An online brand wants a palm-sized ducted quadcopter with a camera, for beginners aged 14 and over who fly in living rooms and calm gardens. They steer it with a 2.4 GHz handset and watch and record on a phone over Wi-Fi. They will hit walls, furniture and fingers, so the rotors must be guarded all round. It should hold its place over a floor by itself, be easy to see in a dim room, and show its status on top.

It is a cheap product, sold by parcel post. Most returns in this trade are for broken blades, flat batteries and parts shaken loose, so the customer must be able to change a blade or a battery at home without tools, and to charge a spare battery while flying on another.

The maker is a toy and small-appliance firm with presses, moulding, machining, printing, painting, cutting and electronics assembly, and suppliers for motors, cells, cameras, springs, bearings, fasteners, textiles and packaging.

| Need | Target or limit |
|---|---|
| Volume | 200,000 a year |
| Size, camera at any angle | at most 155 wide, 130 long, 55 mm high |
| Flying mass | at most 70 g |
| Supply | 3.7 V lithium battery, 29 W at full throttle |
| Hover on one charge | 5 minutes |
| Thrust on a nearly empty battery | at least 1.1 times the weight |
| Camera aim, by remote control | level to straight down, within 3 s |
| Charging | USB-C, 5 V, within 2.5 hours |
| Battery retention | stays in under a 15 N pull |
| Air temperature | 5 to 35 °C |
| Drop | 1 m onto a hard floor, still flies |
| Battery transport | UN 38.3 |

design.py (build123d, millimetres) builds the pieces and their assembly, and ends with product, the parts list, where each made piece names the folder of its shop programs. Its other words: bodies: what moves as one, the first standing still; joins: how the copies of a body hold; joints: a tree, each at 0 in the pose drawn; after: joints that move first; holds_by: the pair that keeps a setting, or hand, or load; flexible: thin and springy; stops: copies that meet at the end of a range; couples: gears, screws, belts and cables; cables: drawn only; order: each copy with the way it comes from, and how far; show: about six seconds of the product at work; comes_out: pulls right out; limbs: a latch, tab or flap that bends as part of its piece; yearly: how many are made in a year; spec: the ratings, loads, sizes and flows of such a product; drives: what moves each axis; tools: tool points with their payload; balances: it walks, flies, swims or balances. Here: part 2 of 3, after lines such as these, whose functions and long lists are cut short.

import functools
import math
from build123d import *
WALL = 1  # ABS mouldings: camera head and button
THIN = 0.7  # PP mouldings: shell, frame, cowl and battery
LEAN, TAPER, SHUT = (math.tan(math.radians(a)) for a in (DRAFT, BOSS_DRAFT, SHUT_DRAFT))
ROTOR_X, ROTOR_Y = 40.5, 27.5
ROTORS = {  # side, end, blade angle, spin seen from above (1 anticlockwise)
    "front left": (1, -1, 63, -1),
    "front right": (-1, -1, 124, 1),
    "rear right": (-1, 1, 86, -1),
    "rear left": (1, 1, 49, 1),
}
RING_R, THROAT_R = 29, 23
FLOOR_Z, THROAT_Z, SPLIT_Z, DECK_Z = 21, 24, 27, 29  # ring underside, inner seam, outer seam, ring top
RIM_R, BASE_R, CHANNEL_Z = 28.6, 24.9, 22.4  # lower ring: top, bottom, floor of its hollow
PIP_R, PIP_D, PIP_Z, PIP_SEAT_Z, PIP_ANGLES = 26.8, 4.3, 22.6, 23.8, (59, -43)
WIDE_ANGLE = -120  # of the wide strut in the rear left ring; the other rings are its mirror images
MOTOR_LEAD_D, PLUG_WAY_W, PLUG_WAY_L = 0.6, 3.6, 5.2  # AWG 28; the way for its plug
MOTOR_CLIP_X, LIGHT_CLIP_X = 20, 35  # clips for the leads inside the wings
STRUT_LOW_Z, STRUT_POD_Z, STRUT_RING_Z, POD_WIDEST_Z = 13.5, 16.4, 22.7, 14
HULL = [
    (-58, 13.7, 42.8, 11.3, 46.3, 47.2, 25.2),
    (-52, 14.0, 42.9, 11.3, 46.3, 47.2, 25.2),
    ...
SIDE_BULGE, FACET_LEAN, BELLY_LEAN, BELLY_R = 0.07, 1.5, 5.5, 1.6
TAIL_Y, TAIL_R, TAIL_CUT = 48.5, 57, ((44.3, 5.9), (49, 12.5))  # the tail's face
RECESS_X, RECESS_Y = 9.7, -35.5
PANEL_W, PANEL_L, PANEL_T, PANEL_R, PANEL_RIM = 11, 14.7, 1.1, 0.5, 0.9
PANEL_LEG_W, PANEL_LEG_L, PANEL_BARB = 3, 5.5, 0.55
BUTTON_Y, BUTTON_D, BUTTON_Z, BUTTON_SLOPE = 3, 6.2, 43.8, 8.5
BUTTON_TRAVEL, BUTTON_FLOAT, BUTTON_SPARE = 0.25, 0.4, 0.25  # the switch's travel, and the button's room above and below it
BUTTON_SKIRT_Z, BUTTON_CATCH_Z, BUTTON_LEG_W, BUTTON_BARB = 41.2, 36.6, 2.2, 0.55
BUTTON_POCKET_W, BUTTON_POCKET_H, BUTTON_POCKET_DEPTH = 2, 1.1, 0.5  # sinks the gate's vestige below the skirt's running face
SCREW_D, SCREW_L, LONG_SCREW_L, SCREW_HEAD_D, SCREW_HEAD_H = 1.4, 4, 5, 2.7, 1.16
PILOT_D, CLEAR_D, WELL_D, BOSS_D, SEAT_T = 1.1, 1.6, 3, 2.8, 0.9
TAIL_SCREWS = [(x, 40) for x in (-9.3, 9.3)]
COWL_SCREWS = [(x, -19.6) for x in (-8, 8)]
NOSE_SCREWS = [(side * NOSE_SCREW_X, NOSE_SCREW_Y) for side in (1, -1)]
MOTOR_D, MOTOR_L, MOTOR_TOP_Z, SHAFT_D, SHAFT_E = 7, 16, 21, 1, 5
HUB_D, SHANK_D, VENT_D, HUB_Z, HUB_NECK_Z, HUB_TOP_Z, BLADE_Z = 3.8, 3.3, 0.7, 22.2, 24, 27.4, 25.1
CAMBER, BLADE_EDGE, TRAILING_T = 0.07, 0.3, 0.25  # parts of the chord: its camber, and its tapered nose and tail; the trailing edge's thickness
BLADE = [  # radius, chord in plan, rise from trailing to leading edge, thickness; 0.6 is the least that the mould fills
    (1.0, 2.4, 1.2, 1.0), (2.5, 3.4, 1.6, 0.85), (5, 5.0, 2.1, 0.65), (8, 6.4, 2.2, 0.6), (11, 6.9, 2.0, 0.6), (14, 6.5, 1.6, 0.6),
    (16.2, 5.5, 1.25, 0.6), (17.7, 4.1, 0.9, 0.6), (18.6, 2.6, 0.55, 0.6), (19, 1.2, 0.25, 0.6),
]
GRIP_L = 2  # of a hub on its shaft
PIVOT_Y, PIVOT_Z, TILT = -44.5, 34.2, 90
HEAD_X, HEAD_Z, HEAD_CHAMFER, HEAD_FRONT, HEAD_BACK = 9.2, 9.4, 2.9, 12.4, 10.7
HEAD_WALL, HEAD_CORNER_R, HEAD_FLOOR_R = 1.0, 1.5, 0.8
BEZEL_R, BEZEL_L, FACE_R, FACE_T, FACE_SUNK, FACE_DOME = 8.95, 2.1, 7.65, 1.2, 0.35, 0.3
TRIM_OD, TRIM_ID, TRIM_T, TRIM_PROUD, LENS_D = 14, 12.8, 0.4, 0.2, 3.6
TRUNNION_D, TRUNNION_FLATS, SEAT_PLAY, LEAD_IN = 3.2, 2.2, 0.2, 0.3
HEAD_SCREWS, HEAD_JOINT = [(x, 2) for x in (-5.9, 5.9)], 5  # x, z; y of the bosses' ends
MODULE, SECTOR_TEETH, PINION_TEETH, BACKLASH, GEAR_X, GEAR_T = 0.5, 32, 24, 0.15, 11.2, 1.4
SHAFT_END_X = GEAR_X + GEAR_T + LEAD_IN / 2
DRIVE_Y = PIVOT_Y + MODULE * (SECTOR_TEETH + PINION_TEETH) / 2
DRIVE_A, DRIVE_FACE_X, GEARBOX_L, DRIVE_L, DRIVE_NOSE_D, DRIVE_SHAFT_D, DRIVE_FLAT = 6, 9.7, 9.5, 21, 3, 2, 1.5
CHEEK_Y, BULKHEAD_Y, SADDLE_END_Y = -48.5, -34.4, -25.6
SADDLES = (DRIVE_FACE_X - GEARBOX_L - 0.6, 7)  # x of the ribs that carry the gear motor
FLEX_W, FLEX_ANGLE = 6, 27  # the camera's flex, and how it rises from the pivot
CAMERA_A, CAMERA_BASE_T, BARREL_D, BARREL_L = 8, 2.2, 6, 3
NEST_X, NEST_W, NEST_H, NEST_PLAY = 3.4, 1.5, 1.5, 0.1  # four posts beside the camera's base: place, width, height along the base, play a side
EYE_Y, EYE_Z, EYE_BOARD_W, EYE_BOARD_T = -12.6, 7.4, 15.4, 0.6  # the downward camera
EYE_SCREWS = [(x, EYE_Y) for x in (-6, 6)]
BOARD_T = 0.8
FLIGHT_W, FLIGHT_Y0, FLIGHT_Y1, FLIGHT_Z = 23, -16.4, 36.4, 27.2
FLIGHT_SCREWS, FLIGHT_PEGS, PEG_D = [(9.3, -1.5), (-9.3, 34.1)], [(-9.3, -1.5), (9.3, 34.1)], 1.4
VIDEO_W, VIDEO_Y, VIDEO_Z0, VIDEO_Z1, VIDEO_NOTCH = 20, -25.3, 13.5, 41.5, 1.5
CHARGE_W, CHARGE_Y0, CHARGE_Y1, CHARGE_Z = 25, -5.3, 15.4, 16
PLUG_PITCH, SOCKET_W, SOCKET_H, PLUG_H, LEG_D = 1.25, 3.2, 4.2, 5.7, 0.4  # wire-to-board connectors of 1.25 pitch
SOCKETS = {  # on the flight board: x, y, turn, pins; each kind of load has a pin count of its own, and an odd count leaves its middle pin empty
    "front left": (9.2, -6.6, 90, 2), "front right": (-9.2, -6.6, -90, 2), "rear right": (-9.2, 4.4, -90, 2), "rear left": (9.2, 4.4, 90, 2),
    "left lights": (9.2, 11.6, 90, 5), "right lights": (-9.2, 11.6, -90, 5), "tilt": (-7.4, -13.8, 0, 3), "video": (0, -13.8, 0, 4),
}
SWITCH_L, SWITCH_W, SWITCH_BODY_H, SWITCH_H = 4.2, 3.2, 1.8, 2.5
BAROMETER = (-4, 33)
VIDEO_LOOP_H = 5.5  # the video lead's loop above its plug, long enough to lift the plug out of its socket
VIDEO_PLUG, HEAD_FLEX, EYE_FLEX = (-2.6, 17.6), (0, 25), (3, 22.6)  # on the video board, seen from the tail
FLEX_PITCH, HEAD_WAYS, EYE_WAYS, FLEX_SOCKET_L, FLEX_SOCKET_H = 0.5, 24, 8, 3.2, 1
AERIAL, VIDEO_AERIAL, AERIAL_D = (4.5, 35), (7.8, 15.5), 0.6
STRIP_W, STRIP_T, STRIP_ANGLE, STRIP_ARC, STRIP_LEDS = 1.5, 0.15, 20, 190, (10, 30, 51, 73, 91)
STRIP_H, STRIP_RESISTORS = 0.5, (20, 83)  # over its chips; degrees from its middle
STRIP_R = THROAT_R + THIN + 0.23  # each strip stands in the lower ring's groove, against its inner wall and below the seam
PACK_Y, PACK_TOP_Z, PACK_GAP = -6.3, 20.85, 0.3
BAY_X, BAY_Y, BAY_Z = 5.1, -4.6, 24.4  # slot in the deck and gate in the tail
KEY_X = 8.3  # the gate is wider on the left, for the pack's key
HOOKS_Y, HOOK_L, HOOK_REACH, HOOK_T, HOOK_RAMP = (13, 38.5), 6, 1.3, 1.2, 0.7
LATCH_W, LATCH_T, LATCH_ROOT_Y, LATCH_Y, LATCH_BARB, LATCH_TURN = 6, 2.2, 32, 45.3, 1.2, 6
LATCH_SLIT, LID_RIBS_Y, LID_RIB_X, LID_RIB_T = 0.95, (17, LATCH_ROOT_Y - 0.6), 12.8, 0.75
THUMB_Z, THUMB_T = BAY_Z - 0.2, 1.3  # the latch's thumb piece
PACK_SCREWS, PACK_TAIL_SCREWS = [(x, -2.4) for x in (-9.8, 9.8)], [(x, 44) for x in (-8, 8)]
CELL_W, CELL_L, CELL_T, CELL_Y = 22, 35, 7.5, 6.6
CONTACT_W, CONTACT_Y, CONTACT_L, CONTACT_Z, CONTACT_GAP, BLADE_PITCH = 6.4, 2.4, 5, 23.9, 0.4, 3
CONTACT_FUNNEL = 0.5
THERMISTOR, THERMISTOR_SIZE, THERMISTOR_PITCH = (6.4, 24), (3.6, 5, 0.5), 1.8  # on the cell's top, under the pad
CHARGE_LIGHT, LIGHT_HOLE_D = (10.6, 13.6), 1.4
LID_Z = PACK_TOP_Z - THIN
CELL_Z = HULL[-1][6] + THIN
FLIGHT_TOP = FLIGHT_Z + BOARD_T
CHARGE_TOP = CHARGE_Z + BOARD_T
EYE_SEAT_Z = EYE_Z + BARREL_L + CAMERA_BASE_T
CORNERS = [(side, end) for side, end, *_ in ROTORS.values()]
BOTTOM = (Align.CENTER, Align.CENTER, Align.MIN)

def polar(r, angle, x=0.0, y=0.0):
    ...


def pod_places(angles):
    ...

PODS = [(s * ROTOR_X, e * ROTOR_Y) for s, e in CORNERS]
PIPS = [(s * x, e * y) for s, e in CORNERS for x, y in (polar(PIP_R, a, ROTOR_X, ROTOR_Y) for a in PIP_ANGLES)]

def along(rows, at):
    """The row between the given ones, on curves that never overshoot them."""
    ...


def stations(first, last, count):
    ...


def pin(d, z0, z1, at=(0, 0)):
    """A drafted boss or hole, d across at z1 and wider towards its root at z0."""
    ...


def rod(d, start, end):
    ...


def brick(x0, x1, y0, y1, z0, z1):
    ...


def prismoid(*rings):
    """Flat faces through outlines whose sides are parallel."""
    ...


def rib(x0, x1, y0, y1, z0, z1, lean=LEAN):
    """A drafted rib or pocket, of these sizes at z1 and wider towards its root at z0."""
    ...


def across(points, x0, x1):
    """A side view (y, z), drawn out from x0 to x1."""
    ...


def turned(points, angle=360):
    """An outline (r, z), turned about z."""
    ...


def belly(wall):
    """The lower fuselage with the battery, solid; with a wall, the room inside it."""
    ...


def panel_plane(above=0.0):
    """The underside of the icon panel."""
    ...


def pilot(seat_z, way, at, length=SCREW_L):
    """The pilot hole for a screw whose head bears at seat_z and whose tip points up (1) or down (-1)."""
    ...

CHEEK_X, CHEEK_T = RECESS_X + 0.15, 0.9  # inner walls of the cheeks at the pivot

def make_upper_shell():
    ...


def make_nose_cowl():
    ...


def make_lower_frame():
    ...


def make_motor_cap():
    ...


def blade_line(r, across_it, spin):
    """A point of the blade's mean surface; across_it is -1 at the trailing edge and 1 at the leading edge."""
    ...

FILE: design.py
def propeller_bore():
    """A slip fit on the shaft, with three narrow crush ribs 0.1 tight that let go at about 20 N; the shaft's end stops on the step under the vent."""
    r, step = SHAFT_D / 2, MOTOR_TOP_Z + SHAFT_E
    with BuildPart() as bore:
        with BuildSketch(Plane.XY.offset(HUB_Z)):
            Circle(r)
            with PolarLocations(r + 0.05, 3):
                Circle(0.1, mode=Mode.SUBTRACT)
        extrude(amount=step - HUB_Z)
        add(turned([(0, HUB_Z), (r + LEAD_IN, HUB_Z), (r + 0.08, HUB_Z + 0.4), (r + 0.06, step - GRIP_L - 0.2), (VENT_D / 2, step - GRIP_L + 0.3), (VENT_D / 2, HUB_TOP_Z), (0, HUB_TOP_Z)]))
    return bore.part


def propeller(spin):
    def section(r):
        """A cambered aerofoil: elliptic in front, and tapering to its trailing edge."""
        _, chord, rise, thick = along(BLADE, r)
        into = lambda s: max(1 - s / BLADE_EDGE, 0) ** 2
        half = lambda s: math.hypot(1, rise / chord) * (thick * math.sqrt(1 - into(s)) - (thick - TRAILING_T) * into(1 - s)) / 2
        points = [blade_line(r, 1 - 2 * u * u, spin) + (0, 0, math.copysign(half(u * u), u)) for u in stations(-1, 1, 29)]
        return Wire([Edge.make_spline(points, parameters=list(range(len(points)))), Edge.make_line(points[-1], points[0])])

    root, tip = BLADE[0][0], BLADE[-1][0]
    blade = Solid.make_loft([section(root + (tip - root) * math.sin(math.radians(a))) for a in stations(0, 90, 14)[:-2] + [90]])
    with BuildPart() as prop:
        with BuildSketch(Plane.XZ) as hub:
            Polygon((0, HUB_Z), (SHANK_D / 2 - 0.03, HUB_Z), (SHANK_D / 2, HUB_NECK_Z - 0.4), (HUB_D / 2, HUB_NECK_Z), (HUB_D / 2, HUB_TOP_Z), (0, HUB_TOP_Z), align=None)
            fillet(hub.vertices().group_by(Axis.Y)[-1].sort_by(Axis.X)[-1], 1.2)
            fillet(hub.vertices().group_by(Axis.Y)[0].sort_by(Axis.X)[-1], 0.4)
        revolve(axis=Axis.Z)
        with Locations(Rot(Z=0), Rot(Z=180)):
            add(blade)
        add(propeller_bore(), mode=Mode.SUBTRACT)
    return prop.part


def make_clockwise_propeller():
    return propeller(-1)


def make_anticlockwise_propeller():
    return propeller(1)


# ---------------------------------------------------------------- camera head, about its pivot

FACE_Y = -HEAD_FRONT + FACE_SUNK + FACE_T  # floor of the bezel
HEAD_SPLIT = [(0.8, -HEAD_Z), (HEAD_BACK - WALL, HEAD_Z)]  # y, z of the joint between shell and back
FACE_GATE, FACE_POCKET_D, FACE_POCKET_DEPTH = (6.3, 2.1), 2, 0.6  # x, z of the lens face's gate; its vestige sinks into the root of a screw's boss
WINDOW_Z, SECTOR_ARC = 6.9, (-107, 17)  # top of the flex's window in the back


def octagon(y, less):
    x, z, c = HEAD_X - less, HEAD_Z - less, HEAD_CHAMFER - less * 0.59
    quarter = [(x, z - c), (x - c, z)]
    return [(a * sx, y, b * sz) for sx, sz in ((1, 1), (-1, 1), (-1, -1), (1, -1)) for a, b in quarter[:: sx * sz]]


def about_y(points):
    """An outline (r, y), turned about y."""
    return turned(points).rotate(Axis.X, -90)


def head_body(wall=0.0):
    return prismoid(*(octagon(y, wall + abs(y) * LEAN) for y in (-HEAD_FRONT - 1, 0, HEAD_BACK + 1)))


def head_rear(shift=0.0):
    """All behind the joint of shell and back."""
    (y0, z0), (y1, z1) = HEAD_SPLIT
    return across([(2 * y0 - y1 + shift, 2 * z0 - z1), (2 * y1 - y0 + shift, 2 * z1 - z0), (40, 2 * z1 - z0), (40, 2 * z0 - z1)], -30, 30)


def head_back(wall):
    """The back is round below, to pass the bulkhead."""
    r = HEAD_Z - 0.05 - wall
    corner = (HEAD_BACK - wall, 7)
    touch = math.degrees(math.atan2(corner[1], corner[0]) - math.acos(r / math.hypot(*corner)))
    with BuildPart() as body:
        with BuildSketch(Plane.YZ):
            with BuildLine():
                arc = ThreePointArc(polar(r, -89), polar(r, -45), polar(r, touch))
                Polyline(arc @ 1, corner, (corner[0], 11), (-2, 11), (-2, -r - 0.04), arc @ 0)
            make_face()
        extrude(amount=12, both=True)
        add(head_body(wall), mode=Mode.INTERSECT)
    return body.part


def head_room(less=0.0):
    """The shell's inside, with all its corners rounded."""
    floor = FACE_Y + WALL - less
    with BuildPart() as room:
        add(prismoid(*(octagon(y, HEAD_WALL - less + (HEAD_BACK - y) * LEAN + 0.05) for y in (FACE_Y, HEAD_BACK + 8))))
        fillet([edge for edge in room.edges() if edge.length > HEAD_BACK - FACE_Y], HEAD_CORNER_R)
        add(about_y([(0, floor), (7.4 + less, floor), (12 + less, floor + 4.6), (12 + less, 20), (0, 20)]).rotate(Axis.Y, 45), mode=Mode.INTERSECT)
        fillet([edge for face in room.faces().filter_by(GeomType.CONE) for edge in face.edges() if edge.geom_type != GeomType.LINE], HEAD_FLOOR_R)
    return room.part


def along_y(solid):
    """A feature drawn along z at (x, -z), laid along y."""
    return solid.rotate(Axis.X, -90)


def camera_nest():
    """Posts on the hidden floor, which hold the camera's square base level while its glue sets."""
    inner = CAMERA_A / 2 + NEST_PLAY
    with BuildPart() as post:
        add(rib(-WALL / 2, WALL / 2, inner, inner + NEST_W, FACE_Y, FACE_Y + WALL + BARREL_L + NEST_H))
        chamfer(post.faces().sort_by(Axis.Z)[-1].edges().sort_by(Axis.Y)[0], LEAD_IN)
    return [along_y(Rot(Z=turn) * Pos(side * NEST_X, 0) * post.part) for turn in (0, 180) for side in (1, -1)]


def make_camera_shell():
    neck, collar = -HEAD_FRONT + BEZEL_L, FACE_Y + WALL + 2.2
    with BuildPart() as room:
        add(head_room())
        add([along_y(pin(BOSS_D, FACE_Y, HEAD_JOINT, (x, -z))) for x, z in HEAD_SCREWS], mode=Mode.SUBTRACT)
        add([along_y(rib(x, 2 * x, -z - 0.45, -z + 0.45, FACE_Y, HEAD_JOINT - 1)) for x, z in HEAD_SCREWS], mode=Mode.SUBTRACT)  # tie the bosses to the walls
        add(along_y(pin(BARREL_D + 2 * WALL, FACE_Y, collar)), mode=Mode.SUBTRACT)  # collar of the camera
        add(camera_nest(), mode=Mode.SUBTRACT)
    with BuildPart() as trunnions:
        add(rod(TRUNNION_D, (-CHEEK_X - 1.4, 0, 0), (SHAFT_END_X, 0, 0)))
        add([brick(GEAR_X, 20, way * TRUNNION_FLATS / 2, way * 5, -5, 5) for way in (1, -1)], mode=Mode.SUBTRACT)  # flats, driven by the sector
        chamfer(trunnions.faces().sort_by(Axis.X)[-1].edges(), LEAD_IN)
        add(rod(TRUNNION_D + 1.4, (-RECESS_X, 0, 0), (RECESS_X, 0, 0)))
        add(brick(-HEAD_X + 0.4, HEAD_X - 0.4, -5, 5, -5, 5), mode=Mode.SUBTRACT)
    with BuildPart() as shell:
        add(head_body())
        add(about_y([(0, -HEAD_FRONT), (BEZEL_R - 0.25, -HEAD_FRONT), (BEZEL_R - 0.03, -HEAD_FRONT + 0.22), (BEZEL_R, neck), (12.2, neck + 3.3), (12.2, 20), (0, 20)]), mode=Mode.INTERSECT)
        add(head_rear(), mode=Mode.SUBTRACT)
        add(room.part, mode=Mode.SUBTRACT)
        add(trunnions.part)
        add(about_y([(0, -HEAD_FRONT), (FACE_R + 0.12, -HEAD_FRONT), (FACE_R + 0.1, FACE_Y), (LENS_D / 2 + 0.2, FACE_Y), (LENS_D / 2 + 0.2, FACE_Y + WALL),
                     (BARREL_D / 2 + 0.05, FACE_Y + WALL), (BARREL_D / 2 + 0.07, collar - LEAD_IN), (BARREL_D / 2 + 0.07 + LEAD_IN, collar), (BARREL_D / 2 + 0.4, 0), (0, 0)]), mode=Mode.SUBTRACT)
        add(along_y(pin(FACE_POCKET_D, FACE_Y - 0.1, FACE_Y + FACE_POCKET_DEPTH, (FACE_GATE[0], -FACE_GATE[1]))), mode=Mode.SUBTRACT)
        add([along_y(pilot(HEAD_JOINT + SEAT_T, -1, (x, -z), 2 * SCREW_L)) for x, z in HEAD_SCREWS], mode=Mode.SUBTRACT)
    return shell.part


def head_wells():
    return [along_y(pin(WELL_D, 12, HEAD_JOINT + SEAT_T, (x, -z))) for x, z in HEAD_SCREWS]


def flex_window():
    """Open at the joint, so that the back goes on over the flex; the head swings round the flex without touching it."""
    return along_y(rib(-FLEX_W / 2 - 0.4, FLEX_W / 2 + 0.4, -WINDOW_Z, 12, -1, 12))


def make_camera_back():
    with BuildPart() as bosses:
        add([along_y(pin(WELL_D + 2 * WALL, 12, HEAD_JOINT - 0.6, (x, -z))) for x, z in HEAD_SCREWS])
        add(head_back(WALL / 2), mode=Mode.INTERSECT)
        add(brick(-HEAD_X + WALL + 0.2, HEAD_X - WALL - 0.2, 0, 12, -9, 9) + head_rear(), mode=Mode.INTERSECT)  # clear of the shell's walls
    with BuildPart() as cover:
        add(head_back(0))
        add(head_rear(), mode=Mode.INTERSECT)
        add(head_back(WALL), mode=Mode.SUBTRACT)
        add(bosses.part)
        add(head_wells(), mode=Mode.SUBTRACT)
        add([rod(d, (x, 0, z), (x, y, z)) for x, z in HEAD_SCREWS for d, y in ((BOSS_D + 0.15, HEAD_JOINT), (CLEAR_D, 12))], mode=Mode.SUBTRACT)
        add(flex_window(), mode=Mode.SUBTRACT)
    return cover.part


def make_lens_face():
    bore, seat = LENS_D / 2 + 0.1, FACE_T + TRIM_PROUD - TRIM_T
    with BuildPart() as face:
        with BuildSketch(Plane.XZ):
            with BuildLine():
                dome = TangentArc((bore + 0.5, FACE_T + FACE_DOME), (TRIM_ID / 2 - 0.05, FACE_T), tangent=(1, -0.03))
                Polyline(dome @ 1, (TRIM_ID / 2 - 0.05, seat), (TRIM_OD / 2 + 0.05, seat), (TRIM_OD / 2 + 0.05, FACE_T), (FACE_R, FACE_T), (FACE_R + 0.02, 0), (bore, 0), (bore, FACE_T - 0.2), dome @ 0)
            make_face()
        revolve(axis=Axis.Z)
    return face.part


def make_trim_ring():
    with BuildPart() as ring:
        with BuildSketch():
            Circle(TRIM_OD / 2)
            Circle(TRIM_ID / 2, mode=Mode.SUBTRACT)
        extrude(amount=TRIM_T)
    return ring.part


def toothed(teeth, angles):
    """Edges of involute teeth at these angles, with 20 degrees of pressure; each gear gives half of the backlash."""
    pitch = MODULE * teeth / 2
    base, root, tip = pitch * math.cos(math.radians(20)), pitch - 1.25 * MODULE, pitch + MODULE
    involute = lambda r: math.tan(a := math.acos(min(base / r, 1))) - a
    half = lambda r: math.degrees((math.pi * MODULE - BACKLASH) / 2 / (2 * pitch) + involute(pitch) - involute(r))
    radii = [root, *stations(max(base, root) + 0.15, tip, 5)]
    edges = []
    for angle in angles:
        flanks = [[Vector(polar(r, angle + way * half(r))) for r in radii[::-way]] for way in (-1, 1)]
        edges += [Edge.make_line(edges[-1] @ 1, flanks[0][0])] if edges else []
        edges += [Edge.make_spline(flanks[0]), Edge.make_line(flanks[0][-1], flanks[1][0]), Edge.make_spline(flanks[1])]
    return edges


def make_tilt_sector():
    step, root, hub = 360 / SECTOR_TEETH, MODULE * (SECTOR_TEETH / 2 - 1.25), TRUNNION_D / 2 + 1.2
    teeth = toothed(SECTOR_TEETH, [k * step for k in range(-9, 2)])
    rest = [teeth[-1] @ 1, polar(root, SECTOR_ARC[1]), (0, 0), polar(root, SECTOR_ARC[0]), teeth[0] @ 0]
    with BuildPart() as sector:
        with BuildSketch():
            add(Face(Wire([*teeth, *(Edge.make_line(a, b) for a, b in zip(rest, rest[1:]))])))
            Circle(hub)
            with BuildSketch(mode=Mode.SUBTRACT):  # 0.04 tight on the trunnion
                Circle(TRUNNION_D / 2 - 0.02)
                Rectangle(TRUNNION_FLATS - 0.04, 5, mode=Mode.INTERSECT)
        extrude(amount=GEAR_T)
        chamfer(sector.faces().sort_by(Axis.Z)[0].inner_wires()[0].edges(), LEAD_IN)
    return sector.part


def make_tilt_pinion():
    teeth = toothed(PINION_TEETH, [(k + 0.5) * 360 / PINION_TEETH for k in range(PINION_TEETH)])
    with BuildPart() as pinion:
        with BuildSketch():
            add(Face(Wire([*teeth, Edge.make_line(teeth[-1] @ 1, teeth[0] @ 0)])))
            with BuildSketch(mode=Mode.SUBTRACT):  # 0.04 tight on the D shaft
                Circle(DRIVE_SHAFT_D / 2 - 0.02)
                with Locations((0, DRIVE_FLAT - DRIVE_SHAFT_D / 2 + 1)):
                    Rectangle(3, 2, mode=Mode.SUBTRACT)
        extrude(amount=GEAR_T)
        chamfer(pinion.faces().sort_by(Axis.Z)[0].inner_wires()[0].edges(), LEAD_IN)
    return pinion.part


# ---------------------------------------------------------------- controls

BUTTON_FOOT_Z, BUTTON_BARB_Z = FLIGHT_TOP + SWITCH_H, BUTTON_CATCH_Z - BUTTON_FLOAT


def button_plane(above=0.0):
    return Plane.XY.moved(Pos(0, 0, BUTTON_Z) * Rot(X=-BUTTON_SLOPE)).offset(above)


def button_legs():
    """The width of the button's two legs, which narrow towards their tips."""
    root_z, tip_z = BUTTON_SKIRT_Z + 0.1, BUTTON_BARB_Z - 3
    half = BUTTON_LEG_W / 2 + 0.03 - (root_z - tip_z) * SHUT
    return rib(-6, 6, -half, half, root_z, tip_z, SHUT)


def button_pocket():
    return rib(-BUTTON_POCKET_W / 2, BUTTON_POCKET_W / 2, BUTTON_D / 2 - BUTTON_POCKET_DEPTH, BUTTON_D, BUTTON_SKIRT_Z - 1, BUTTON_SKIRT_Z + BUTTON_POCKET_H, SHUT)


def make_power_button():
    r, tip_z = BUTTON_D / 2, BUTTON_BARB_Z - 1.5
    with BuildPart() as hollow:
        add(pin(BUTTON_D - 2 * WALL - 0.05, tip_z - 1, 45))
        add(rib(-r, r, r - BUTTON_POCKET_DEPTH - WALL + 0.1, r, 45, tip_z - 1), mode=Mode.SUBTRACT)  # keeps the wall behind the pocket
        split(bisect_by=button_plane(-WALL - 0.3), keep=Keep.BOTTOM)
    with BuildPart() as button:
        with BuildSketch(Plane.XZ):
            Polygon((0, tip_z), (r - 0.05, tip_z), (r + BUTTON_BARB, BUTTON_BARB_Z - 0.3), (r + BUTTON_BARB, BUTTON_BARB_Z), (r + 0.05, BUTTON_BARB_Z), (r - 0.04, 45), (0, 45), align=None)
        revolve(axis=Axis.Z)
        split(bisect_by=button_plane(), keep=Keep.BOTTOM)
        with BuildPart(mode=Mode.SUBTRACT):  # two legs snap into the shell from outside
            add(rod(10, (0, 0, tip_z - 1), (0, 0, BUTTON_SKIRT_Z)))
            add(button_legs(), mode=Mode.SUBTRACT)
        add([hollow.part, button_pocket()], mode=Mode.SUBTRACT)
        add(pin(1.7, BUTTON_Z - 0.8, BUTTON_FOOT_Z))  # stem to the switch
        with BuildSketch(button_plane(-0.35)):  # the power symbol
            Circle(BUTTON_D / 2 + 0.3)
            Circle(BUTTON_D / 2 - 0.55, mode=Mode.SUBTRACT)
            with Locations((0, -BUTTON_D / 2)):
                Rectangle(3, 3, mode=Mode.SUBTRACT)
            with Locations((0, -1.3)):
                SlotOverall(3.6, 0.7, rotation=90)
        extrude(amount=1, dir=(0, 0, 1), mode=Mode.SUBTRACT)
    return button.part


def panel_leg(x0, x1, z):
    """The width of one of the panel's legs down to z; it narrows towards its tip."""
    half = PANEL_LEG_W / 2 + 0.07 + z * SHUT
    return rib(x0, x1, -half, half, 0, z, SHUT)


def make_icon_panel():
    edge, foot, barb = PANEL_W / 2, -PANEL_LEG_L - 1.6, PANEL_W / 2 + PANEL_BARB + 0.1
    with BuildPart() as leg:  # snaps into the shell
        with BuildSketch(Plane.XZ):
            Polygon((edge - 1.15, 0), (edge - 1, foot), (edge, foot), (barb, -PANEL_LEG_L - 0.3), (barb, -PANEL_LEG_L), (edge + 0.06, -PANEL_LEG_L), (edge, 0), align=None)
        extrude(amount=PANEL_LEG_W, both=True)
        add(panel_leg(0, PANEL_W, foot), mode=Mode.INTERSECT)
    with BuildPart() as panel:
        with BuildSketch():
            RectangleRounded(PANEL_W, PANEL_L, PANEL_R)
        extrude(amount=PANEL_T)
        with PolarLocations(0, 2):
            add(leg.part)
    return panel.part


# ---------------------------------------------------------------- battery cartridge

PACK_TAIL_Z = LID_Z - 1.6  # top of the rear bosses
PAD_W, PAD_L, PAD_T, PAD_Y, PAD_SQUEEZE = 19, 22, 3, 27, 1
FOAM_A, FOAM_T, FOAM_R = 5, 3, 1


def pack(wall, top):
    y = PACK_Y + wall
    with BuildPart() as body:
        add(belly(wall))
        add(across([(y, top), (y + top * LEAN, 0), (60, 0), (60, top)], -20, 20), mode=Mode.INTERSECT)
    return body.part


def usb_notch():
    """For a USB-C receptacle, 8.94 x 3.26."""
    return rib(-4.7, 4.7, PACK_Y - 1, PACK_Y + 2, LID_Z + 1, CHARGE_TOP - 0.2, SHUT)


def latch_stop():
    """Here the case's tail wall rises under the thumb piece, so that the latch can't be overbent."""
    return brick(-LATCH_W / 2 + 0.4, LATCH_W / 2 - 0.4, TAIL_Y - 2, TAIL_Y + 1, LID_Z - 0.5, THUMB_Z - THUMB_T - (TAIL_Y - 0.2 - LATCH_ROOT_Y) * math.tan(math.radians(LATCH_TURN)))


def make_battery_case():
    with BuildPart() as room:
        add(pack(THIN, BAY_Z))
        add([pin(BOSS_D, 5, CHARGE_Z, at) for at in PACK_SCREWS] + [pin(BOSS_D, 5, PACK_TAIL_Z, at) for at in PACK_TAIL_SCREWS], mode=Mode.SUBTRACT)
        add([rib(side * 8.5, side * 15, CELL_Y - 1.2, CELL_Y - 0.45, 5, CHARGE_Z) for side in (1, -1)], mode=Mode.SUBTRACT)  # stop the cell, carry the board
        add([rib(side * (CELL_W / 2 + 0.45), side * 15, y - THIN / 2, y + THIN / 2, 5, CELL_Z + CELL_T - 1.5) for side in (1, -1) for y in (CELL_Y + 6, CELL_Y + CELL_L - 6)], mode=Mode.SUBTRACT)  # centre the cell
    with BuildPart() as case:
        add([pack(0, LID_Z), belly(0) & latch_stop()])
        add(room.part, mode=Mode.SUBTRACT)
        add([pilot(CHARGE_TOP + SEAT_T, -1, at, LONG_SCREW_L) for at in PACK_SCREWS] + [pilot(PACK_TAIL_Z + SEAT_T, -1, at, LONG_SCREW_L) for at in PACK_TAIL_SCREWS], mode=Mode.SUBTRACT)
        add(usb_notch(), mode=Mode.SUBTRACT)
    return case.part


def lid_wells():
    return [pin(WELL_D, PACK_TOP_Z + 1, z + SEAT_T, at) for z, places in ((CHARGE_TOP, PACK_SCREWS), (PACK_TAIL_Z, PACK_TAIL_SCREWS)) for at in places]


HOOK_X, HOOK_Z = BAY_X - 0.2, FLOOR_Z + THIN + 0.15  # outside of a hook's stem, underside of its lip


def lid_windows():
    """Under the hooks, whose lips are ramped in front, and under the latch's thumb piece, so that they draw."""
    side_view = lambda y0, y1: [(y0, LID_Z - 1), (y0, HOOK_Z + HOOK_RAMP), (y0 + 2, HOOK_Z), (y1, HOOK_Z), (y1, LID_Z - 1)]
    return [*(across(side_view(y - HOOK_L / 2 - 0.1, y + HOOK_L / 2 + 0.1), side * HOOK_X, side * (HOOK_X + HOOK_REACH + 0.1)) for side in (1, -1) for y in HOOKS_Y),
            brick(-LATCH_W / 2 - 0.5, LATCH_W / 2 + 0.5, LATCH_Y, 55, LID_Z - 1, THUMB_Z - THUMB_T)]

def make_battery_lid():
    barb_y, riser_y, under, slit_x = TAIL_Y - 1.35, LATCH_Y - 1.8, PACK_TOP_Z - LATCH_T, LATCH_W / 2 + LATCH_SLIT
    rib_x, rib_z, tail_y = (slit_x + HOOK_X) / 2, CELL_Z + CELL_T + PAD_T - PAD_SQUEEZE, PACK_TAIL_SCREWS[0][1]
    hook = [(slit_x, -HOOK_L / 2 + 0.6), (slit_x + 0.4, -HOOK_L / 2), (HOOK_X + 0.3, -HOOK_L / 2), (HOOK_X + HOOK_REACH, 1 - HOOK_L / 2), (HOOK_X + HOOK_REACH, HOOK_L / 2), (slit_x, HOOK_L / 2)]
    with BuildPart() as lid:
        add(pack(0, PACK_TOP_Z))
        split(bisect_by=Plane.XY.offset(LID_Z))
        # A grid of ribs carries the latch's root and the hooks to the rim and the tail screws, and bears on the cell's pad
        add([rib(-LID_RIB_X, LID_RIB_X, y - LID_RIB_T / 2, y + LID_RIB_T / 2, LID_Z + 0.2, rib_z) for y in LID_RIBS_Y])
        add(across([(LATCH_ROOT_Y - 6, LID_Z + 0.2), (LATCH_ROOT_Y - 3, under), (LID_RIBS_Y[1], under), (LID_RIBS_Y[1], LID_Z + 0.2)], -rib_x, rib_x))
        for side, gate_x in ((1, KEY_X), (-1, HOOK_X + HOOK_REACH)):
            add(rib(side * (rib_x - LID_RIB_T / 2), side * (rib_x + LID_RIB_T / 2), LID_RIBS_Y[0], tail_y + 0.6, LID_Z + 0.2, rib_z))
            add(rib(side * rib_x, side * 6.2, tail_y - 0.5, tail_y + 0.5, LID_Z + 0.2, PACK_TAIL_Z + 0.1))
            add(brick(side * LATCH_W / 2, side * slit_x, LATCH_ROOT_Y, 55, LID_Z, PACK_TOP_Z), mode=Mode.SUBTRACT)  # frees the latch
            for y in HOOKS_Y:
                with BuildSketch(Plane.XY.offset(LID_Z)):  # the pointed front leads into the slot
                    Polygon(*[(side * x, y + dy) for x, dy in hook][::side], align=None)
                extrude(amount=HOOK_Z + HOOK_T - LID_Z)
            add(rib(side * (slit_x + 0.1), side * gate_x, TAIL_Y - 1.5, TAIL_Y - 0.3, LID_Z, THUMB_Z))  # fills the gate; the wider one is the key that stops a pack offered back to front
            for y0, y1 in ((0, 14), (33, 38)):  # lips locate the lid in the case
                x = along(HULL, y1)[1] - (SPLIT_Z - LID_Z + 1.2) * math.tan(math.radians(BELLY_LEAN)) - THIN - 0.1
                add(rib(side * (x - THIN), side * x, y0, y1, LID_Z + 0.2, LID_Z - 1.2))
        add(across([(riser_y, PACK_TOP_Z - 0.1), (LID_RIBS_Y[1], PACK_TOP_Z - 0.1), (LID_RIBS_Y[1], under), (LATCH_Y, under),
                    (LATCH_Y, THUMB_Z - THUMB_T), (TAIL_Y + 1.3, THUMB_Z - THUMB_T), (TAIL_Y + 1.3, THUMB_Z), (barb_y, THUMB_Z),
                    (barb_y, BAY_Z + LATCH_BARB), (barb_y - 0.6, BAY_Z + LATCH_BARB), (riser_y + 0.05, THUMB_Z - 0.2)], -LATCH_W / 2, LATCH_W / 2))  # the latch; its barb catches behind the tail wall
        add(lid_windows(), mode=Mode.SUBTRACT)
        add([pin(WELL_D + 2 * THIN, LID_Z + 0.2, z, at) for z, places in ((CHARGE_TOP, PACK_SCREWS), (PACK_TAIL_Z, PACK_TAIL_SCREWS)) for at in places])
        add(lid_wells(), mode=Mode.SUBTRACT)
        add([rod(CLEAR_D, (*at, CHARGE_Z), (*at, LID_Z)) for at in PACK_SCREWS + PACK_TAIL_SCREWS], mode=Mode.SUBTRACT)
        add(brick(-CONTACT_W / 2 - 0.15, CONTACT_W / 2 + 0.15, CONTACT_Y - 0.15, CONTACT_Y + CONTACT_L + 0.15, LID_Z, PACK_TOP_Z), mode=Mode.SUBTRACT)
        add(rod(LIGHT_HOLE_D, (*CHARGE_LIGHT, LID_Z), (*CHARGE_LIGHT, PACK_TOP_Z)), mode=Mode.SUBTRACT)  # shows the charge light
    return lid.part


def make_cell_pad():
    with BuildPart() as pad:
        with BuildSketch():
            RectangleRounded(PAD_W, PAD_L, FOAM_R)
        extrude(amount=PAD_T)
    return pad.part


def make_barometer_foam():
    with BuildPart() as foam:
        with BuildSketch():
            RectangleRounded(FOAM_A, FOAM_A, FOAM_R)
        extrude(amount=FOAM_T)
    return foam.part


# ---------------------------------------------------------------- boards

CONTACT_LEG_D, CONTACT_PIN_Z = 1, 22.4
PLUG_LEGS = [(side * BLADE_PITCH / 2, CONTACT_Y - 3.7) for side in (1, -1)]  # plus, minus
CONTACT_LEGS = [(side * BLADE_PITCH / 2, CONTACT_Y + CONTACT_L / 2) for side in (1, -1)]
CELL_PADS = [(side * 6, CELL_Y - 3.6) for side in (1, -1)]
THERMISTOR_PADS, THERMISTOR_HOLE_D = [(THERMISTOR[0] + side * THERMISTOR_PITCH / 2, CHARGE_Y1 - 1.4) for side in (-1, 1)], 0.6
USB_W, USB_L, USB_H, USB_Y = 8.94, 6.8, 3.2, PACK_Y + 0.2  # USB-C receptacle
USB_LEGS = [(x, y) for x in (-4.32, 4.32) for y in (2.6, 6.4)]  # from its mouth
BOARD_R, CELL_LEAD_D, NOTCH_W = 1, 1.2, 1.3


def pin_row(pins):
    return [((k - (pins - 1) / 2) * PLUG_PITCH, 0) for k in range(pins)]


def legs(x, y, turn, pins):
    return [polar(along_row, turn, x, y) for along_row, _ in pin_row(pins)]


def drilled(holes):
    return [rod(d, (*at, 0), (*at, BOARD_T)) for d, places in holes for at in places]


def make_flight_board():
    with BuildPart() as board:
        with BuildSketch():
            with Locations((0, (FLIGHT_Y0 + FLIGHT_Y1) / 2)):
                RectangleRounded(FLIGHT_W, FLIGHT_Y1 - FLIGHT_Y0, BOARD_R)
        extrude(amount=BOARD_T)
        add(drilled([(CLEAR_D, FLIGHT_SCREWS + FLIGHT_PEGS), (CONTACT_LEG_D + 0.2, PLUG_LEGS), (AERIAL_D, [AERIAL]),
                     (LEG_D + 0.1, [at for socket in SOCKETS.values() for at in legs(*socket)])]), mode=Mode.SUBTRACT)
    return board.part


def make_video_board():
    high = VIDEO_Z1 - VIDEO_Z0
    with BuildPart() as board:
        with BuildSketch():
            with Locations((0, high / 2)):
                RectangleRounded(VIDEO_W, high, BOARD_R)
            with Locations(*((-x, 0) for x in SADDLES)):  # notches straddle the frame's ribs
                SlotOverall(2 * VIDEO_NOTCH + 0.3, NOTCH_W, rotation=90, mode=Mode.SUBTRACT)
        extrude(amount=BOARD_T)
        add(drilled([(LEG_D + 0.1, legs(*VIDEO_PLUG, 0, 4)), (AERIAL_D, [VIDEO_AERIAL])]), mode=Mode.SUBTRACT)
    return board.part


def make_charge_board():
    with BuildPart() as board:
        with BuildSketch():
            with Locations((0, (CHARGE_Y0 + CHARGE_Y1) / 2)):
                RectangleRounded(CHARGE_W, CHARGE_Y1 - CHARGE_Y0, BOARD_R)
            with Locations(*((x, USB_Y + y) for x, y in USB_LEGS)):
                SlotOverall(1.2, 0.6, rotation=90, mode=Mode.SUBTRACT)
        extrude(amount=BOARD_T)
        add(drilled([(CLEAR_D, PACK_SCREWS), (CONTACT_LEG_D + 0.2, CONTACT_LEGS), (CELL_LEAD_D, CELL_PADS), (THERMISTOR_HOLE_D, THERMISTOR_PADS)]), mode=Mode.SUBTRACT)
    return board.part


# ---------------------------------------------------------------- bought parts


def screw(length):
    with BuildPart() as part:
        with BuildSketch(Plane.XZ) as outline:
            Polygon((0, -length), (0.15, -length), (SCREW_D / 2, 0.8 * SCREW_D - length), (SCREW_D / 2, 0), (SCREW_HEAD_D / 2, 0), (SCREW_HEAD_D / 2, SCREW_HEAD_H), (0, SCREW_HEAD_H), align=None)
            fillet(outline.vertices().group_by(Axis.Y)[-1].sort_by(Axis.X)[-1], 0.5)
        revolve(axis=Axis.Z)
        with BuildSketch(Plane.XY.offset(SCREW_HEAD_H)):
            Rectangle(1.4, 0.35)
            Rectangle(0.35, 1.4)
        extrude(amount=-0.6, mode=Mode.SUBTRACT)
    return part.part


def make_screw():
    return screw(SCREW_L)


def make_long_screw():
    return screw(LONG_SCREW_L)


def make_motor_can():
    with BuildPart() as can:
        with Locations((0, 0, -MOTOR_L)):
            Cylinder(MOTOR_D / 2, MOTOR_L, align=BOTTOM)
        fillet(can.edges().group_by(Axis.Z)[-1], 0.3)
        chamfer(can.edges().group_by(Axis.Z)[0], 0.15)
        Cylinder(1.25, 0.5, align=BOTTOM)  # nose of the front bush
        with Locations((0, 0, 0.5)):
            Hole(SHAFT_D / 2 + 0.03, MOTOR_L - 1.5)
    return can.part


def make_motor_shaft():
    with BuildPart() as shaft:
        with Locations((0, 0, 3 - MOTOR_L)):
            Cylinder(SHAFT_D / 2, SHAFT_E + MOTOR_L - 3, align=BOTTOM)
        chamfer(shaft.edges().group_by(Axis.Z)[-1], 0.1)
    return shaft.part


def make_gear_motor():
    with BuildPart() as case:
        with BuildSketch():
            RectangleRounded(DRIVE_A, DRIVE_A, 0.4)
        extrude(amount=-GEARBOX_L)
        with Locations((0, 0, -DRIVE_L)):
            Cylinder(DRIVE_A / 2 - 0.02, DRIVE_L - GEARBOX_L, align=BOTTOM)
        Cylinder(DRIVE_NOSE_D / 2, 1.1, align=BOTTOM)
        with Locations((0, 0, 1.1)):
            Hole(DRIVE_SHAFT_D / 2 + 0.03, 4)
    return case.part


def make_gear_motor_shaft():
    with BuildPart() as shaft:
        add(rod(DRIVE_SHAFT_D, (0, 0, -2.8), (0, 0, SHAFT_END_X - DRIVE_FACE_X)))
        add(brick(-2, 2, DRIVE_FLAT - DRIVE_SHAFT_D / 2, 2, GEAR_X - DRIVE_FACE_X, 5), mode=Mode.SUBTRACT)
        chamfer(shaft.faces().sort_by(Axis.Z)[-1].edges(), LEAD_IN)
    return shaft.part


def make_camera_module():
    with BuildPart() as module:
        with BuildSketch(Plane.XY.offset(-BARREL_L)):
            RectangleRounded(CAMERA_A, CAMERA_A, 0.4)
        extrude(amount=-CAMERA_BASE_T)
        add(rod(BARREL_D, (0, 0, -BARREL_L), (0, 0, 0)))
        chamfer(module.faces().sort_by(Axis.Z)[-1].edges(), 0.3)
        Cylinder(LENS_D / 2, 1.6, align=BOTTOM)
        add(make_camera_lens(), mode=Mode.SUBTRACT)
    return module.part


def make_camera_lens():
    r = LENS_D / 2 - 0.2
    with BuildPart() as lens:
        with BuildSketch(Plane.XZ):
            with BuildLine():
                Polyline((0, 2.1), (0, 0.6), (r, 0.6), (r, 1.3), (r - 0.15, 1.3), (r - 0.15, 1.7))
                TangentArc((0, 2.1), (r - 0.15, 1.7), tangent=(1, 0))
            make_face()
        revolve(axis=Axis.Z)
    return lens.part


def make_flow_camera():
    with BuildPart() as module:
        with BuildSketch(Plane.XY.offset(EYE_SEAT_Z)):
            RectangleRounded(EYE_BOARD_W, CAMERA_A, 1)
            with Locations(*((x, 0) for x, _ in EYE_SCREWS)):
                Circle(CLEAR_D / 2, mode=Mode.SUBTRACT)
        extrude(amount=EYE_BOARD_T)
        with BuildSketch(Plane.XY.offset(EYE_SEAT_Z)):
            RectangleRounded(CAMERA_A, CAMERA_A - 0.4, 0.4)
        extrude(amount=-CAMERA_BASE_T)
        add(turned([(0, EYE_Z - 1.1), (LENS_D / 2, EYE_Z - 1.1), (LENS_D / 2, EYE_Z), (BARREL_D / 2, EYE_Z), (BARREL_D / 2, EYE_Z + BARREL_L), (0, EYE_Z + BARREL_L)]))
    return module.part


def socket(pins):
    half = (pins - 1) * PLUG_PITCH / 2 + 1.5
    with BuildPart() as body:
        add(brick(-half, half, -1.15, SOCKET_W - 1.15, 0, SOCKET_H))
        add([brick(0.45 - half, half - 0.45, -0.75, SOCKET_W - 1.55, 1, SOCKET_H), brick(-0.4, 0.4, 0, SOCKET_W, 2, SOCKET_H)], mode=Mode.SUBTRACT)  # pocket and keyway
        add([rod(LEG_D, (*at, -BOARD_T - 0.6), (*at, 3.4)) for at in pin_row(pins)])
    return body.part


def plug(pins):
    half = (pins - 1) * PLUG_PITCH / 2 + 1.06
    with BuildPart() as body:
        add([brick(-half, half, -0.76, SOCKET_W - 1.54, 1, PLUG_H), brick(-0.35, 0.35, 0, SOCKET_W - 1.15, 2.2, PLUG_H)])
        add(brick(-half - 0.4, half + 0.4, -0.76, SOCKET_W - 1.54, PLUG_H - 0.7, PLUG_H))  # grip
        add([rod(LEG_D, (*at, 1), (*at, 3.6)) for at in pin_row(pins)], mode=Mode.SUBTRACT)
    return body.part


def make_two_pin_socket():
    return socket(2)


def make_three_pin_socket():
    return socket(3)


def make_four_pin_socket():
    return socket(4)


def make_five_pin_socket():
    return socket(5)


def make_two_pin_plug():
    return plug(2)


def make_three_pin_plug():
    return plug(3)


def make_four_pin_plug():
    return plug(4)


def make_five_pin_plug():
    return plug(5)


def flex_socket(ways):
    """For a flex of 0.5 pitch; its mouth faces +y."""
    half = (ways + 1) * FLEX_PITCH / 2 + 0.05
    with BuildPart() as body:
        Box(2 * half + 1.4, FLEX_SOCKET_L, FLEX_SOCKET_H, align=BOTTOM)
        add(brick(-half, half, 0, FLEX_SOCKET_L / 2, 0.35, 0.65), mode=Mode.SUBTRACT)
    return body.part


def make_camera_socket():
    return flex_socket(HEAD_WAYS)


def make_flex_socket():
    return flex_socket(EYE_WAYS)


def make_battery_plug():
    face = CONTACT_Y - CONTACT_GAP
    with BuildPart() as body:
        add(brick(-CONTACT_W / 2, CONTACT_W / 2, face - CONTACT_L, face, FLOOR_Z + 0.3, FLIGHT_Z))
        add([rod(CONTACT_LEG_D, (x, y, FLIGHT_Z), (x, y, FLIGHT_TOP + 0.6)) for x, y in PLUG_LEGS])
        add([rod(CONTACT_LEG_D, (x, face, CONTACT_PIN_Z), (x, face + 4, CONTACT_PIN_Z)) for x, _ in PLUG_LEGS])
        chamfer(body.edges().group_by(Axis.Y)[-1], LEAD_IN)
    return body.part


def make_battery_socket():
    with BuildPart() as body:
        add(brick(-CONTACT_W / 2, CONTACT_W / 2, CONTACT_Y, CONTACT_Y + CONTACT_L, CHARGE_TOP, CONTACT_Z))
        add([rod(CONTACT_LEG_D, (x, y, CHARGE_Z - 0.6), (x, y, CHARGE_TOP)) for x, y in CONTACT_LEGS])
        add([rod(CONTACT_LEG_D + 0.04, (x, CONTACT_Y, CONTACT_PIN_Z), (x, CONTACT_Y + 4, CONTACT_PIN_Z)) for x, _ in CONTACT_LEGS], mode=Mode.SUBTRACT)
        chamfer(body.edges().group_by(Axis.Y)[0].filter_by(GeomType.CIRCLE), CONTACT_FUNNEL)
        chamfer(body.edges().group_by(Axis.Y)[0].filter_by(Axis.Z), LEAD_IN)
    return body.part


def make_usb_socket():
    with BuildPart() as shell:
        with BuildSketch(Plane.XZ):
            with Locations((0, USB_H / 2)):
                RectangleRounded(USB_W, USB_H, 1.3)
        extrude(amount=-USB_L)
        with BuildSketch(Plane.XZ):
            with Locations((0, USB_H / 2)):
                RectangleRounded(8.34, 2.56, 1.1)
                Rectangle(6.69, 0.7, mode=Mode.SUBTRACT)
        extrude(amount=-6.2, mode=Mode.SUBTRACT)
        add([brick(x - 0.14, x + 0.14, y - 0.35, y + 0.35, -BOARD_T - 0.2, USB_H / 2) for x, y in USB_LEGS])
    return shell.part


def make_barometer():
    with BuildPart() as can:
        Box(2.5, 2, 0.95, align=BOTTOM)
        with Locations((0.7, 0.5, 0.95)):
            Hole(0.15, 0.4)
    return can.part


def make_switch():
    with BuildPart() as body:
        Box(SWITCH_L, SWITCH_W, SWITCH_BODY_H, align=BOTTOM)
        with Locations((0, 0, SWITCH_BODY_H)):
            Hole(1.05, 0.6 + BUTTON_TRAVEL)
    return body.part


def make_switch_plunger():
    with BuildPart() as plunger:
        add(rod(2, (0, 0, SWITCH_BODY_H - 0.6), (0, 0, SWITCH_H)))
    return plunger.part


def make_light_strip():
    band = lambda edge, t: [(STRIP_R + r, CHANNEL_Z + z) for r, z in ((0, edge), (t, edge), (t, STRIP_W - edge), (0, STRIP_W - edge))]
    with BuildPart() as strip:
        add(turned(band(0, STRIP_T), STRIP_ARC).rotate(Axis.Z, -STRIP_ARC / 2))
        for half, angles in ((0.75, STRIP_LEDS), (0.5, STRIP_RESISTORS)):
            chip = brick(STRIP_R + 0.05, STRIP_R + STRIP_H, -half, half, CHANNEL_Z + 0.35, CHANNEL_Z + STRIP_W - 0.35)
            add([chip.rotate(Axis.Z, way * a) for a in angles for way in (1, -1)])
    return strip.part


def make_thermistor():
    with BuildPart() as film:
        Box(*THERMISTOR_SIZE, align=BOTTOM)
    return film.part


def make_cell():
    with BuildPart() as cell:
        add(brick(-CELL_W / 2, CELL_W / 2, 0, CELL_L, 0, CELL_T))
        fillet(cell.edges().filter_by(Axis.Y), 1.2)
    return cell.part


# ---------------------------------------------------------------- places

HEAD = Pos(0, PIVOT_Y, PIVOT_Z)
FORWARD, REARWARD, LEFT, DOWN = Rot(X=90), Rot(X=-90), Plane.YZ.location, Rot(X=180)
VIDEO = Plane((0, VIDEO_Y, VIDEO_Z0), x_dir=(-1, 0, 0), z_dir=(0, 1, 0)).location
SOCKET_PLACES = {name: Pos(x, y, FLIGHT_TOP) * Rot(Z=turn) for name, (x, y, turn, _) in SOCKETS.items()}
SOCKET_PLACES["video board"] = VIDEO * Pos(*VIDEO_PLUG, BOARD_T)
VIDEO_ENDS, LIGHT_SIDES = ("video", "video board"), ("left lights", "right lights")
HEAD_SOCKET, EYE_SOCKET = VIDEO * Pos(*HEAD_FLEX, 0) * Rot(Y=180), VIDEO * Pos(*EYE_FLEX, BOARD_T)  # both open upward
CAMERA_PLACE = HEAD * Pos(0, FACE_Y + WALL, 0) * FORWARD
MOTOR_PLACES = [Pos(*at, MOTOR_TOP_Z) for at in PODS]
PROPELLERS = {way: [Pos(s * ROTOR_X, e * ROTOR_Y) * Rot(Z=angle) for s, e, angle, spin in ROTORS.values() if spin == way] for way in (1, -1)}
SCREW_PLACES = {
    "rings": [Pos(*at, PIP_SEAT_Z) * DOWN for at in PIPS],
    "tail": [Pos(*at, SPLIT_Z - SEAT_T) * DOWN for at in TAIL_SCREWS],
    "cowl": [Pos(*at, SPLIT_Z - SEAT_T) * DOWN for at in COWL_SCREWS + NOSE_SCREWS],
    "board": [Pos(*at, FLIGHT_TOP) for at in FLIGHT_SCREWS],
    "eye": [Pos(*at, EYE_SEAT_Z + EYE_BOARD_T) for at in EYE_SCREWS],
    "head": [HEAD * Pos(x, HEAD_JOINT + SEAT_T, z) * REARWARD for x, z in HEAD_SCREWS],
}

if __name__ == "__main__":
    can, shaft, cap, strip = make_motor_can(), make_motor_shaft(), make_motor_cap(), make_light_strip()
    clockwise, anticlockwise = make_clockwise_propeller(), make_anticlockwise_propeller()
    socket_2, socket_4, socket_5 = make_two_pin_socket(), make_four_pin_socket(), make_five_pin_socket()
    plug_2, plug_4, plug_5 = make_two_pin_plug(), make_four_pin_plug(), make_five_pin_plug()
    short_screw, long_screw = make_screw(), make_long_screw()
    assembly = Compound(children=[
        Location() * make_lower_frame(),  # Lower frame-1
        Location() * make_upper_shell(),  # Upper shell-1
        Location() * make_nose_cowl(),  # Nose cowl-1
        *[place * can for place in MOTOR_PLACES],  # Motor can
        *[place * shaft for place in MOTOR_PLACES],  # Motor shaft
        *[place * cap for place in pod_places([WIDE_ANGLE])],  # Motor cap
        *[place * clockwise for place in PROPELLERS[-1]],  # Clockwise propeller
        *[place * anticlockwise for place in PROPELLERS[1]],  # Anticlockwise propeller
        *[place * strip for place in pod_places([STRIP_ANGLE])],  # Light strip
        HEAD * make_camera_shell(),  # Camera shell-1
        HEAD * make_camera_back(),  # Camera back-1
        HEAD * Pos(0, FACE_Y, 0) * FORWARD * make_lens_face(),  # Lens face-1
        HEAD * Pos(0, FACE_Y - FACE_T - TRIM_PROUD + TRIM_T, 0) * FORWARD * make_trim_ring(),  # Trim ring-1
        CAMERA_PLACE * make_camera_module(),  # Camera module-1
        CAMERA_PLACE * make_camera_lens(),  # Camera lens-1
        Pos(0, EYE_Y) * make_flow_camera(),  # Flow camera-1
        Pos(GEAR_X, PIVOT_Y, PIVOT_Z) * LEFT * make_tilt_sector(),  # Tilt sector-1
        Pos(GEAR_X, DRIVE_Y, PIVOT_Z) * LEFT * make_tilt_pinion(),  # Tilt pinion-1
        Pos(DRIVE_FACE_X, DRIVE_Y, PIVOT_Z) * LEFT * make_gear_motor(),  # Gear motor-1
        Pos(DRIVE_FACE_X, DRIVE_Y, PIVOT_Z) * LEFT * make_gear_motor_shaft(),  # Gear motor shaft-1
        Pos(0, 0, FLIGHT_Z) * make_flight_board(),  # Flight board-1
        VIDEO * make_video_board(),  # Video board-1
        *[SOCKET_PLACES[name] * socket_2 for name in ROTORS],  # Two pin socket
        *[SOCKET_PLACES[name] * plug_2 for name in ROTORS],  # Two pin plug
        SOCKET_PLACES["tilt"] * make_three_pin_socket(),  # Three pin socket-1
        SOCKET_PLACES["tilt"] * make_three_pin_plug(),  # Three pin plug-1
        *[SOCKET_PLACES[name] * socket_4 for name in VIDEO_ENDS],  # Four pin socket
        *[SOCKET_PLACES[name] * plug_4 for name in VIDEO_ENDS],  # Four pin plug
        *[SOCKET_PLACES[name] * socket_5 for name in LIGHT_SIDES],  # Five pin socket
        *[SOCKET_PLACES[name] * plug_5 for name in LIGHT_SIDES],  # Five pin plug
        HEAD_SOCKET * make_camera_socket(),  # Camera socket-1
        EYE_SOCKET * make_flex_socket(),  # Flex socket-1
        Location() * make_battery_plug(),  # Battery plug-1
        Pos(0, BUTTON_Y, FLIGHT_TOP) * make_switch(),  # Switch-1
        Pos(0, BUTTON_Y, FLIGHT_TOP) * make_switch_plunger(),  # Switch plunger-1
        Pos(*BAROMETER, FLIGHT_TOP) * make_barometer(),  # Barometer-1
        Pos(*BAROMETER, FLIGHT_TOP) * make_barometer_foam(),  # Barometer foam-1
        Pos(0, BUTTON_Y) * make_power_button(),  # Power button-1
        panel_plane().location * make_icon_panel(),  # Icon panel-1
        Location() * make_battery_case(),  # Battery case-1
        Location() * make_battery_lid(),  # Battery lid-1
        Pos(0, CELL_Y, CELL_Z) * make_cell(),  # Cell-1
        Pos(*THERMISTOR, CELL_Z + CELL_T) * make_thermistor(),  # Thermistor-1
        Pos(0, PAD_Y, CELL_Z + CELL_T) * make_cell_pad(),  # Cell pad-1
        Pos(0, 0, CHARGE_Z) * make_charge_board(),  # Charge board-1
        Location() * make_battery_socket(),  # Battery socket-1
        Pos(0, USB_Y, CHARGE_TOP) * make_usb_socket(),  # USB socket-1
        *[place * short_screw for places in SCREW_PLACES.values() for place in places],  # Screw
        *[Pos(*at, z + SEAT_T) * long_screw for z, places in ((CHARGE_TOP, PACK_SCREWS), (PACK_TAIL_Z, PACK_TAIL_SCREWS)) for at in places],  # Long screw
    ])


# ---------------------------------------------------------------- cables


def run(corners, radius, bodies=("frame",)):
    """Points and directions along straights that meet in bends of that radius; the first points lie on the first bodies."""
    corners = [Vector(c) for c in corners]
    ways = [(b - a).normalized() for a, b in zip(corners, corners[1:])]
    points = [(corners[0], ways[0])]
    for corner, before, after in zip(corners[1:], ways, ways[1:]):
        reach = max(radius * math.tan(math.radians(before.get_angle(after)) / 2), 0.7)
        for at, way in ((corner - before * reach, before), (corner + after * reach, after)):
            if (at - points[-1][0]).length > 0.15:
                points.append((at, way))
    points = [p for p in points if (p[0] - corners[-1]).length > 0.15] + [(corners[-1], ways[-1])]
    return [[bodies[min(k, len(bodies) - 1)], [round(v, 2) for v in at], [round(v, 3) for v in way]] for k, (at, way) in enumerate(points)]


def wire(d, colour, corners, bodies=("frame",), radius=None):
    return {"d": d, "finish": f"{colour} plastic", "through": run(corners, radius or 3.1 * d, bodies)}


def spot(place, *point):
    return (place * Pos(*point)).position


def to_side_plug(name, k, d):
    """From the wing's hollow, up past the flight board's edge and down into pin k of a plug."""
    x, y = legs(*SOCKETS[name])[k]
    edge, top = math.copysign(abs(x) + max(3.2, 6.3 * d), x), FLIGHT_TOP + PLUG_H
    return [(edge, y, THROAT_Z + (1.3 if d < MOTOR_LEAD_D else 0)), (edge, y, top + 3.2 * d), (x, y, top + 3.2 * d), (x, y, top)]


def motor_leads():
    """A bonded twin lead each, which lies flat in its groove and in its clip."""
    leads, d = [], MOTOR_LEAD_D
    for (name, (side, end, _, spin)), place in zip(ROTORS.items(), pod_places([WIDE_ANGLE])):
        for k, colour in enumerate(("red", "blue") if spin < 0 else ("white", "black")):
            finish, clip_y = to_side_plug(name, k, d), SOCKETS[name][1]
            inner = abs(finish[0][1]) < abs(clip_y)
            y, low = d / 2 * side * end * (1 if inner else -1), MOTOR_TOP_Z - MOTOR_L
            pod_way = [(1.5, low), (1.5, low - 1.9), (5.3, low - 1.9), (5.3, STRUT_LOW_Z + 0.8), (THROAT_R + 1.7, FLOOR_Z + 0.5), (THROAT_R + (4.6 if inner else 3.7), THROAT_Z)]
            clip = [(side * (MOTOR_CLIP_X + dx), clip_y + math.copysign(d / 2, finish[0][1] - clip_y), THROAT_Z) for dx in (2.2, -2)]
            leads.append(wire(d, colour, [*(spot(place, r, y, z) for r, z in pod_way), *clip, *finish]))
    return leads


def light_leads():
    leads = []
    for side, end in CORNERS:
        name = "left lights" if side > 0 else "right lights"
        for k, colour in enumerate(("red", "black")):
            slot = k if side * end < 0 else 3 + k
            finish, z = to_side_plug(name, slot, 0.4), CHANNEL_Z + 0.5 + 0.6 * k
            start, high = STRIP_ANGLE - STRIP_ARC / 2, z + 3
            ring = [polar(STRIP_R + out, a, ROTOR_X, ROTOR_Y) for a, out in ((start + 1, STRIP_T + 0.2), (start - 13, 1.6))]
            clip = [(side * (LIGHT_CLIP_X + dx), end * 0.25, z) for dx in (2, -2)]
            leads.append(wire(0.4, colour, [*((side * x, end * y, z) for x, y in ring), *clip, (side * 29, end * 0.4, high), (side * (17.5 - 0.6 * (end < 0)), finish[0][1], high), (*finish[0][:2], high), *finish[1:]]))
    return leads


def tilt_leads():
    top, back_x = FLIGHT_TOP + PLUG_H, DRIVE_FACE_X - DRIVE_L
    return [wire(0.4, colour, [(back_x, DRIVE_Y, z), (back_x - 1.5, DRIVE_Y, z), (back_x - 1.5, y - 7, z), (x, y - 2, z), (x, y, z), (x, y, top)])
            for colour, z, (x, y) in zip(("red", "black"), (PIVOT_Z + 0.8, PIVOT_Z + 1.6), legs(*SOCKETS["tilt"])[::2])]


def video_leads():
    top, leads = FLIGHT_TOP + PLUG_H, []
    for colour, (x, y), at in zip(("red", "black", "yellow", "white"), legs(*SOCKETS["video"]), pin_row(4)[::-1]):
        a = spot(SOCKET_PLACES["video board"], *at, PLUG_H)
        leads.append(wire(0.4, colour, [a, a + (0, 1.5, 0), (a.X, a.Y + 1.5, top + VIDEO_LOOP_H), (x, y, top + VIDEO_LOOP_H), (x, y, top)]))
    return leads


def flexes():
    """Flat cables, given by their thickness. The head's runs through the pivot, so that its length stays the same: it bends there no tighter than R7, and touches nothing."""
    head, eye = (spot(place, 0, FLEX_SOCKET_L / 2, FLEX_SOCKET_H / 2) for place in (HEAD_SOCKET, EYE_SOCKET))
    sensor_y, sensor_z = PIVOT_Y + FACE_Y + WALL + BARREL_L + CAMERA_BASE_T, EYE_SEAT_Z + EYE_BOARD_T / 2
    rising = lambda y: (0, y, PIVOT_Z + (y - PIVOT_Y) * math.tan(math.radians(FLEX_ANGLE)))
    fixed = wire(0.2, "black", [rising(BULKHEAD_Y), rising(head.Y), head], radius=2)
    fixed["through"].insert(0, ["camera", [0, round(sensor_y, 2), PIVOT_Z], [0, 1, 0]])
    riser_y, top = eye.Y + 3, eye.Z + 1.7
    return [fixed, wire(0.2, "orange", [(eye.X, EYE_Y - CAMERA_A / 2, sensor_z), (eye.X, riser_y, sensor_z), (eye.X, riser_y, top), (eye.X, eye.Y, top), eye], radius=1.4)]


def cell_leads():
    return [wire(1, colour, [(x, CELL_Y, CELL_Z + CELL_T / 2), (x, y, CELL_Z + CELL_T / 2), (x, y, CHARGE_Z)], ("battery",)) for colour, (x, y) in zip(("red", "black"), CELL_PADS)]


def thermistor_leads():
    y0, z = THERMISTOR[1] - THERMISTOR_SIZE[1] / 2, CELL_Z + CELL_T + THERMISTOR_SIZE[2] / 2
    return [wire(0.3, "yellow", [(x, y0, z), (x, y, z), (x, y, CHARGE_Z)], ("battery",)) for x, y in THERMISTOR_PADS]


def aerials():
    """Quarter waves at 2.4 GHz, about 30 long."""
    foot = spot(VIDEO, *VIDEO_AERIAL, BOARD_T)
    return [wire(0.5, "black", [(*AERIAL, FLIGHT_TOP), (*AERIAL, FLIGHT_TOP + 4), (AERIAL[0] + 3.5, AERIAL[1] - 8, FLIGHT_TOP + 5.5), (AERIAL[0] + 3.5, AERIAL[1] - 25, FLIGHT_TOP + 10)]),
            wire(0.5, "black", [foot, foot + (0, 1.7, 0), foot + (-4.2, 1.7, 0), foot + (-4.2, 5.5, -8), foot + (-3.7, 15.5, -19)])]


def copies(name, count, first=1):
    return [f"{name}-{k}" for k in range(first, first + count)]


def moulded(folder, material="ABS", finish="#c9cacc plastic"):
    return {"folder": folder, "material": material, "finish": finish}
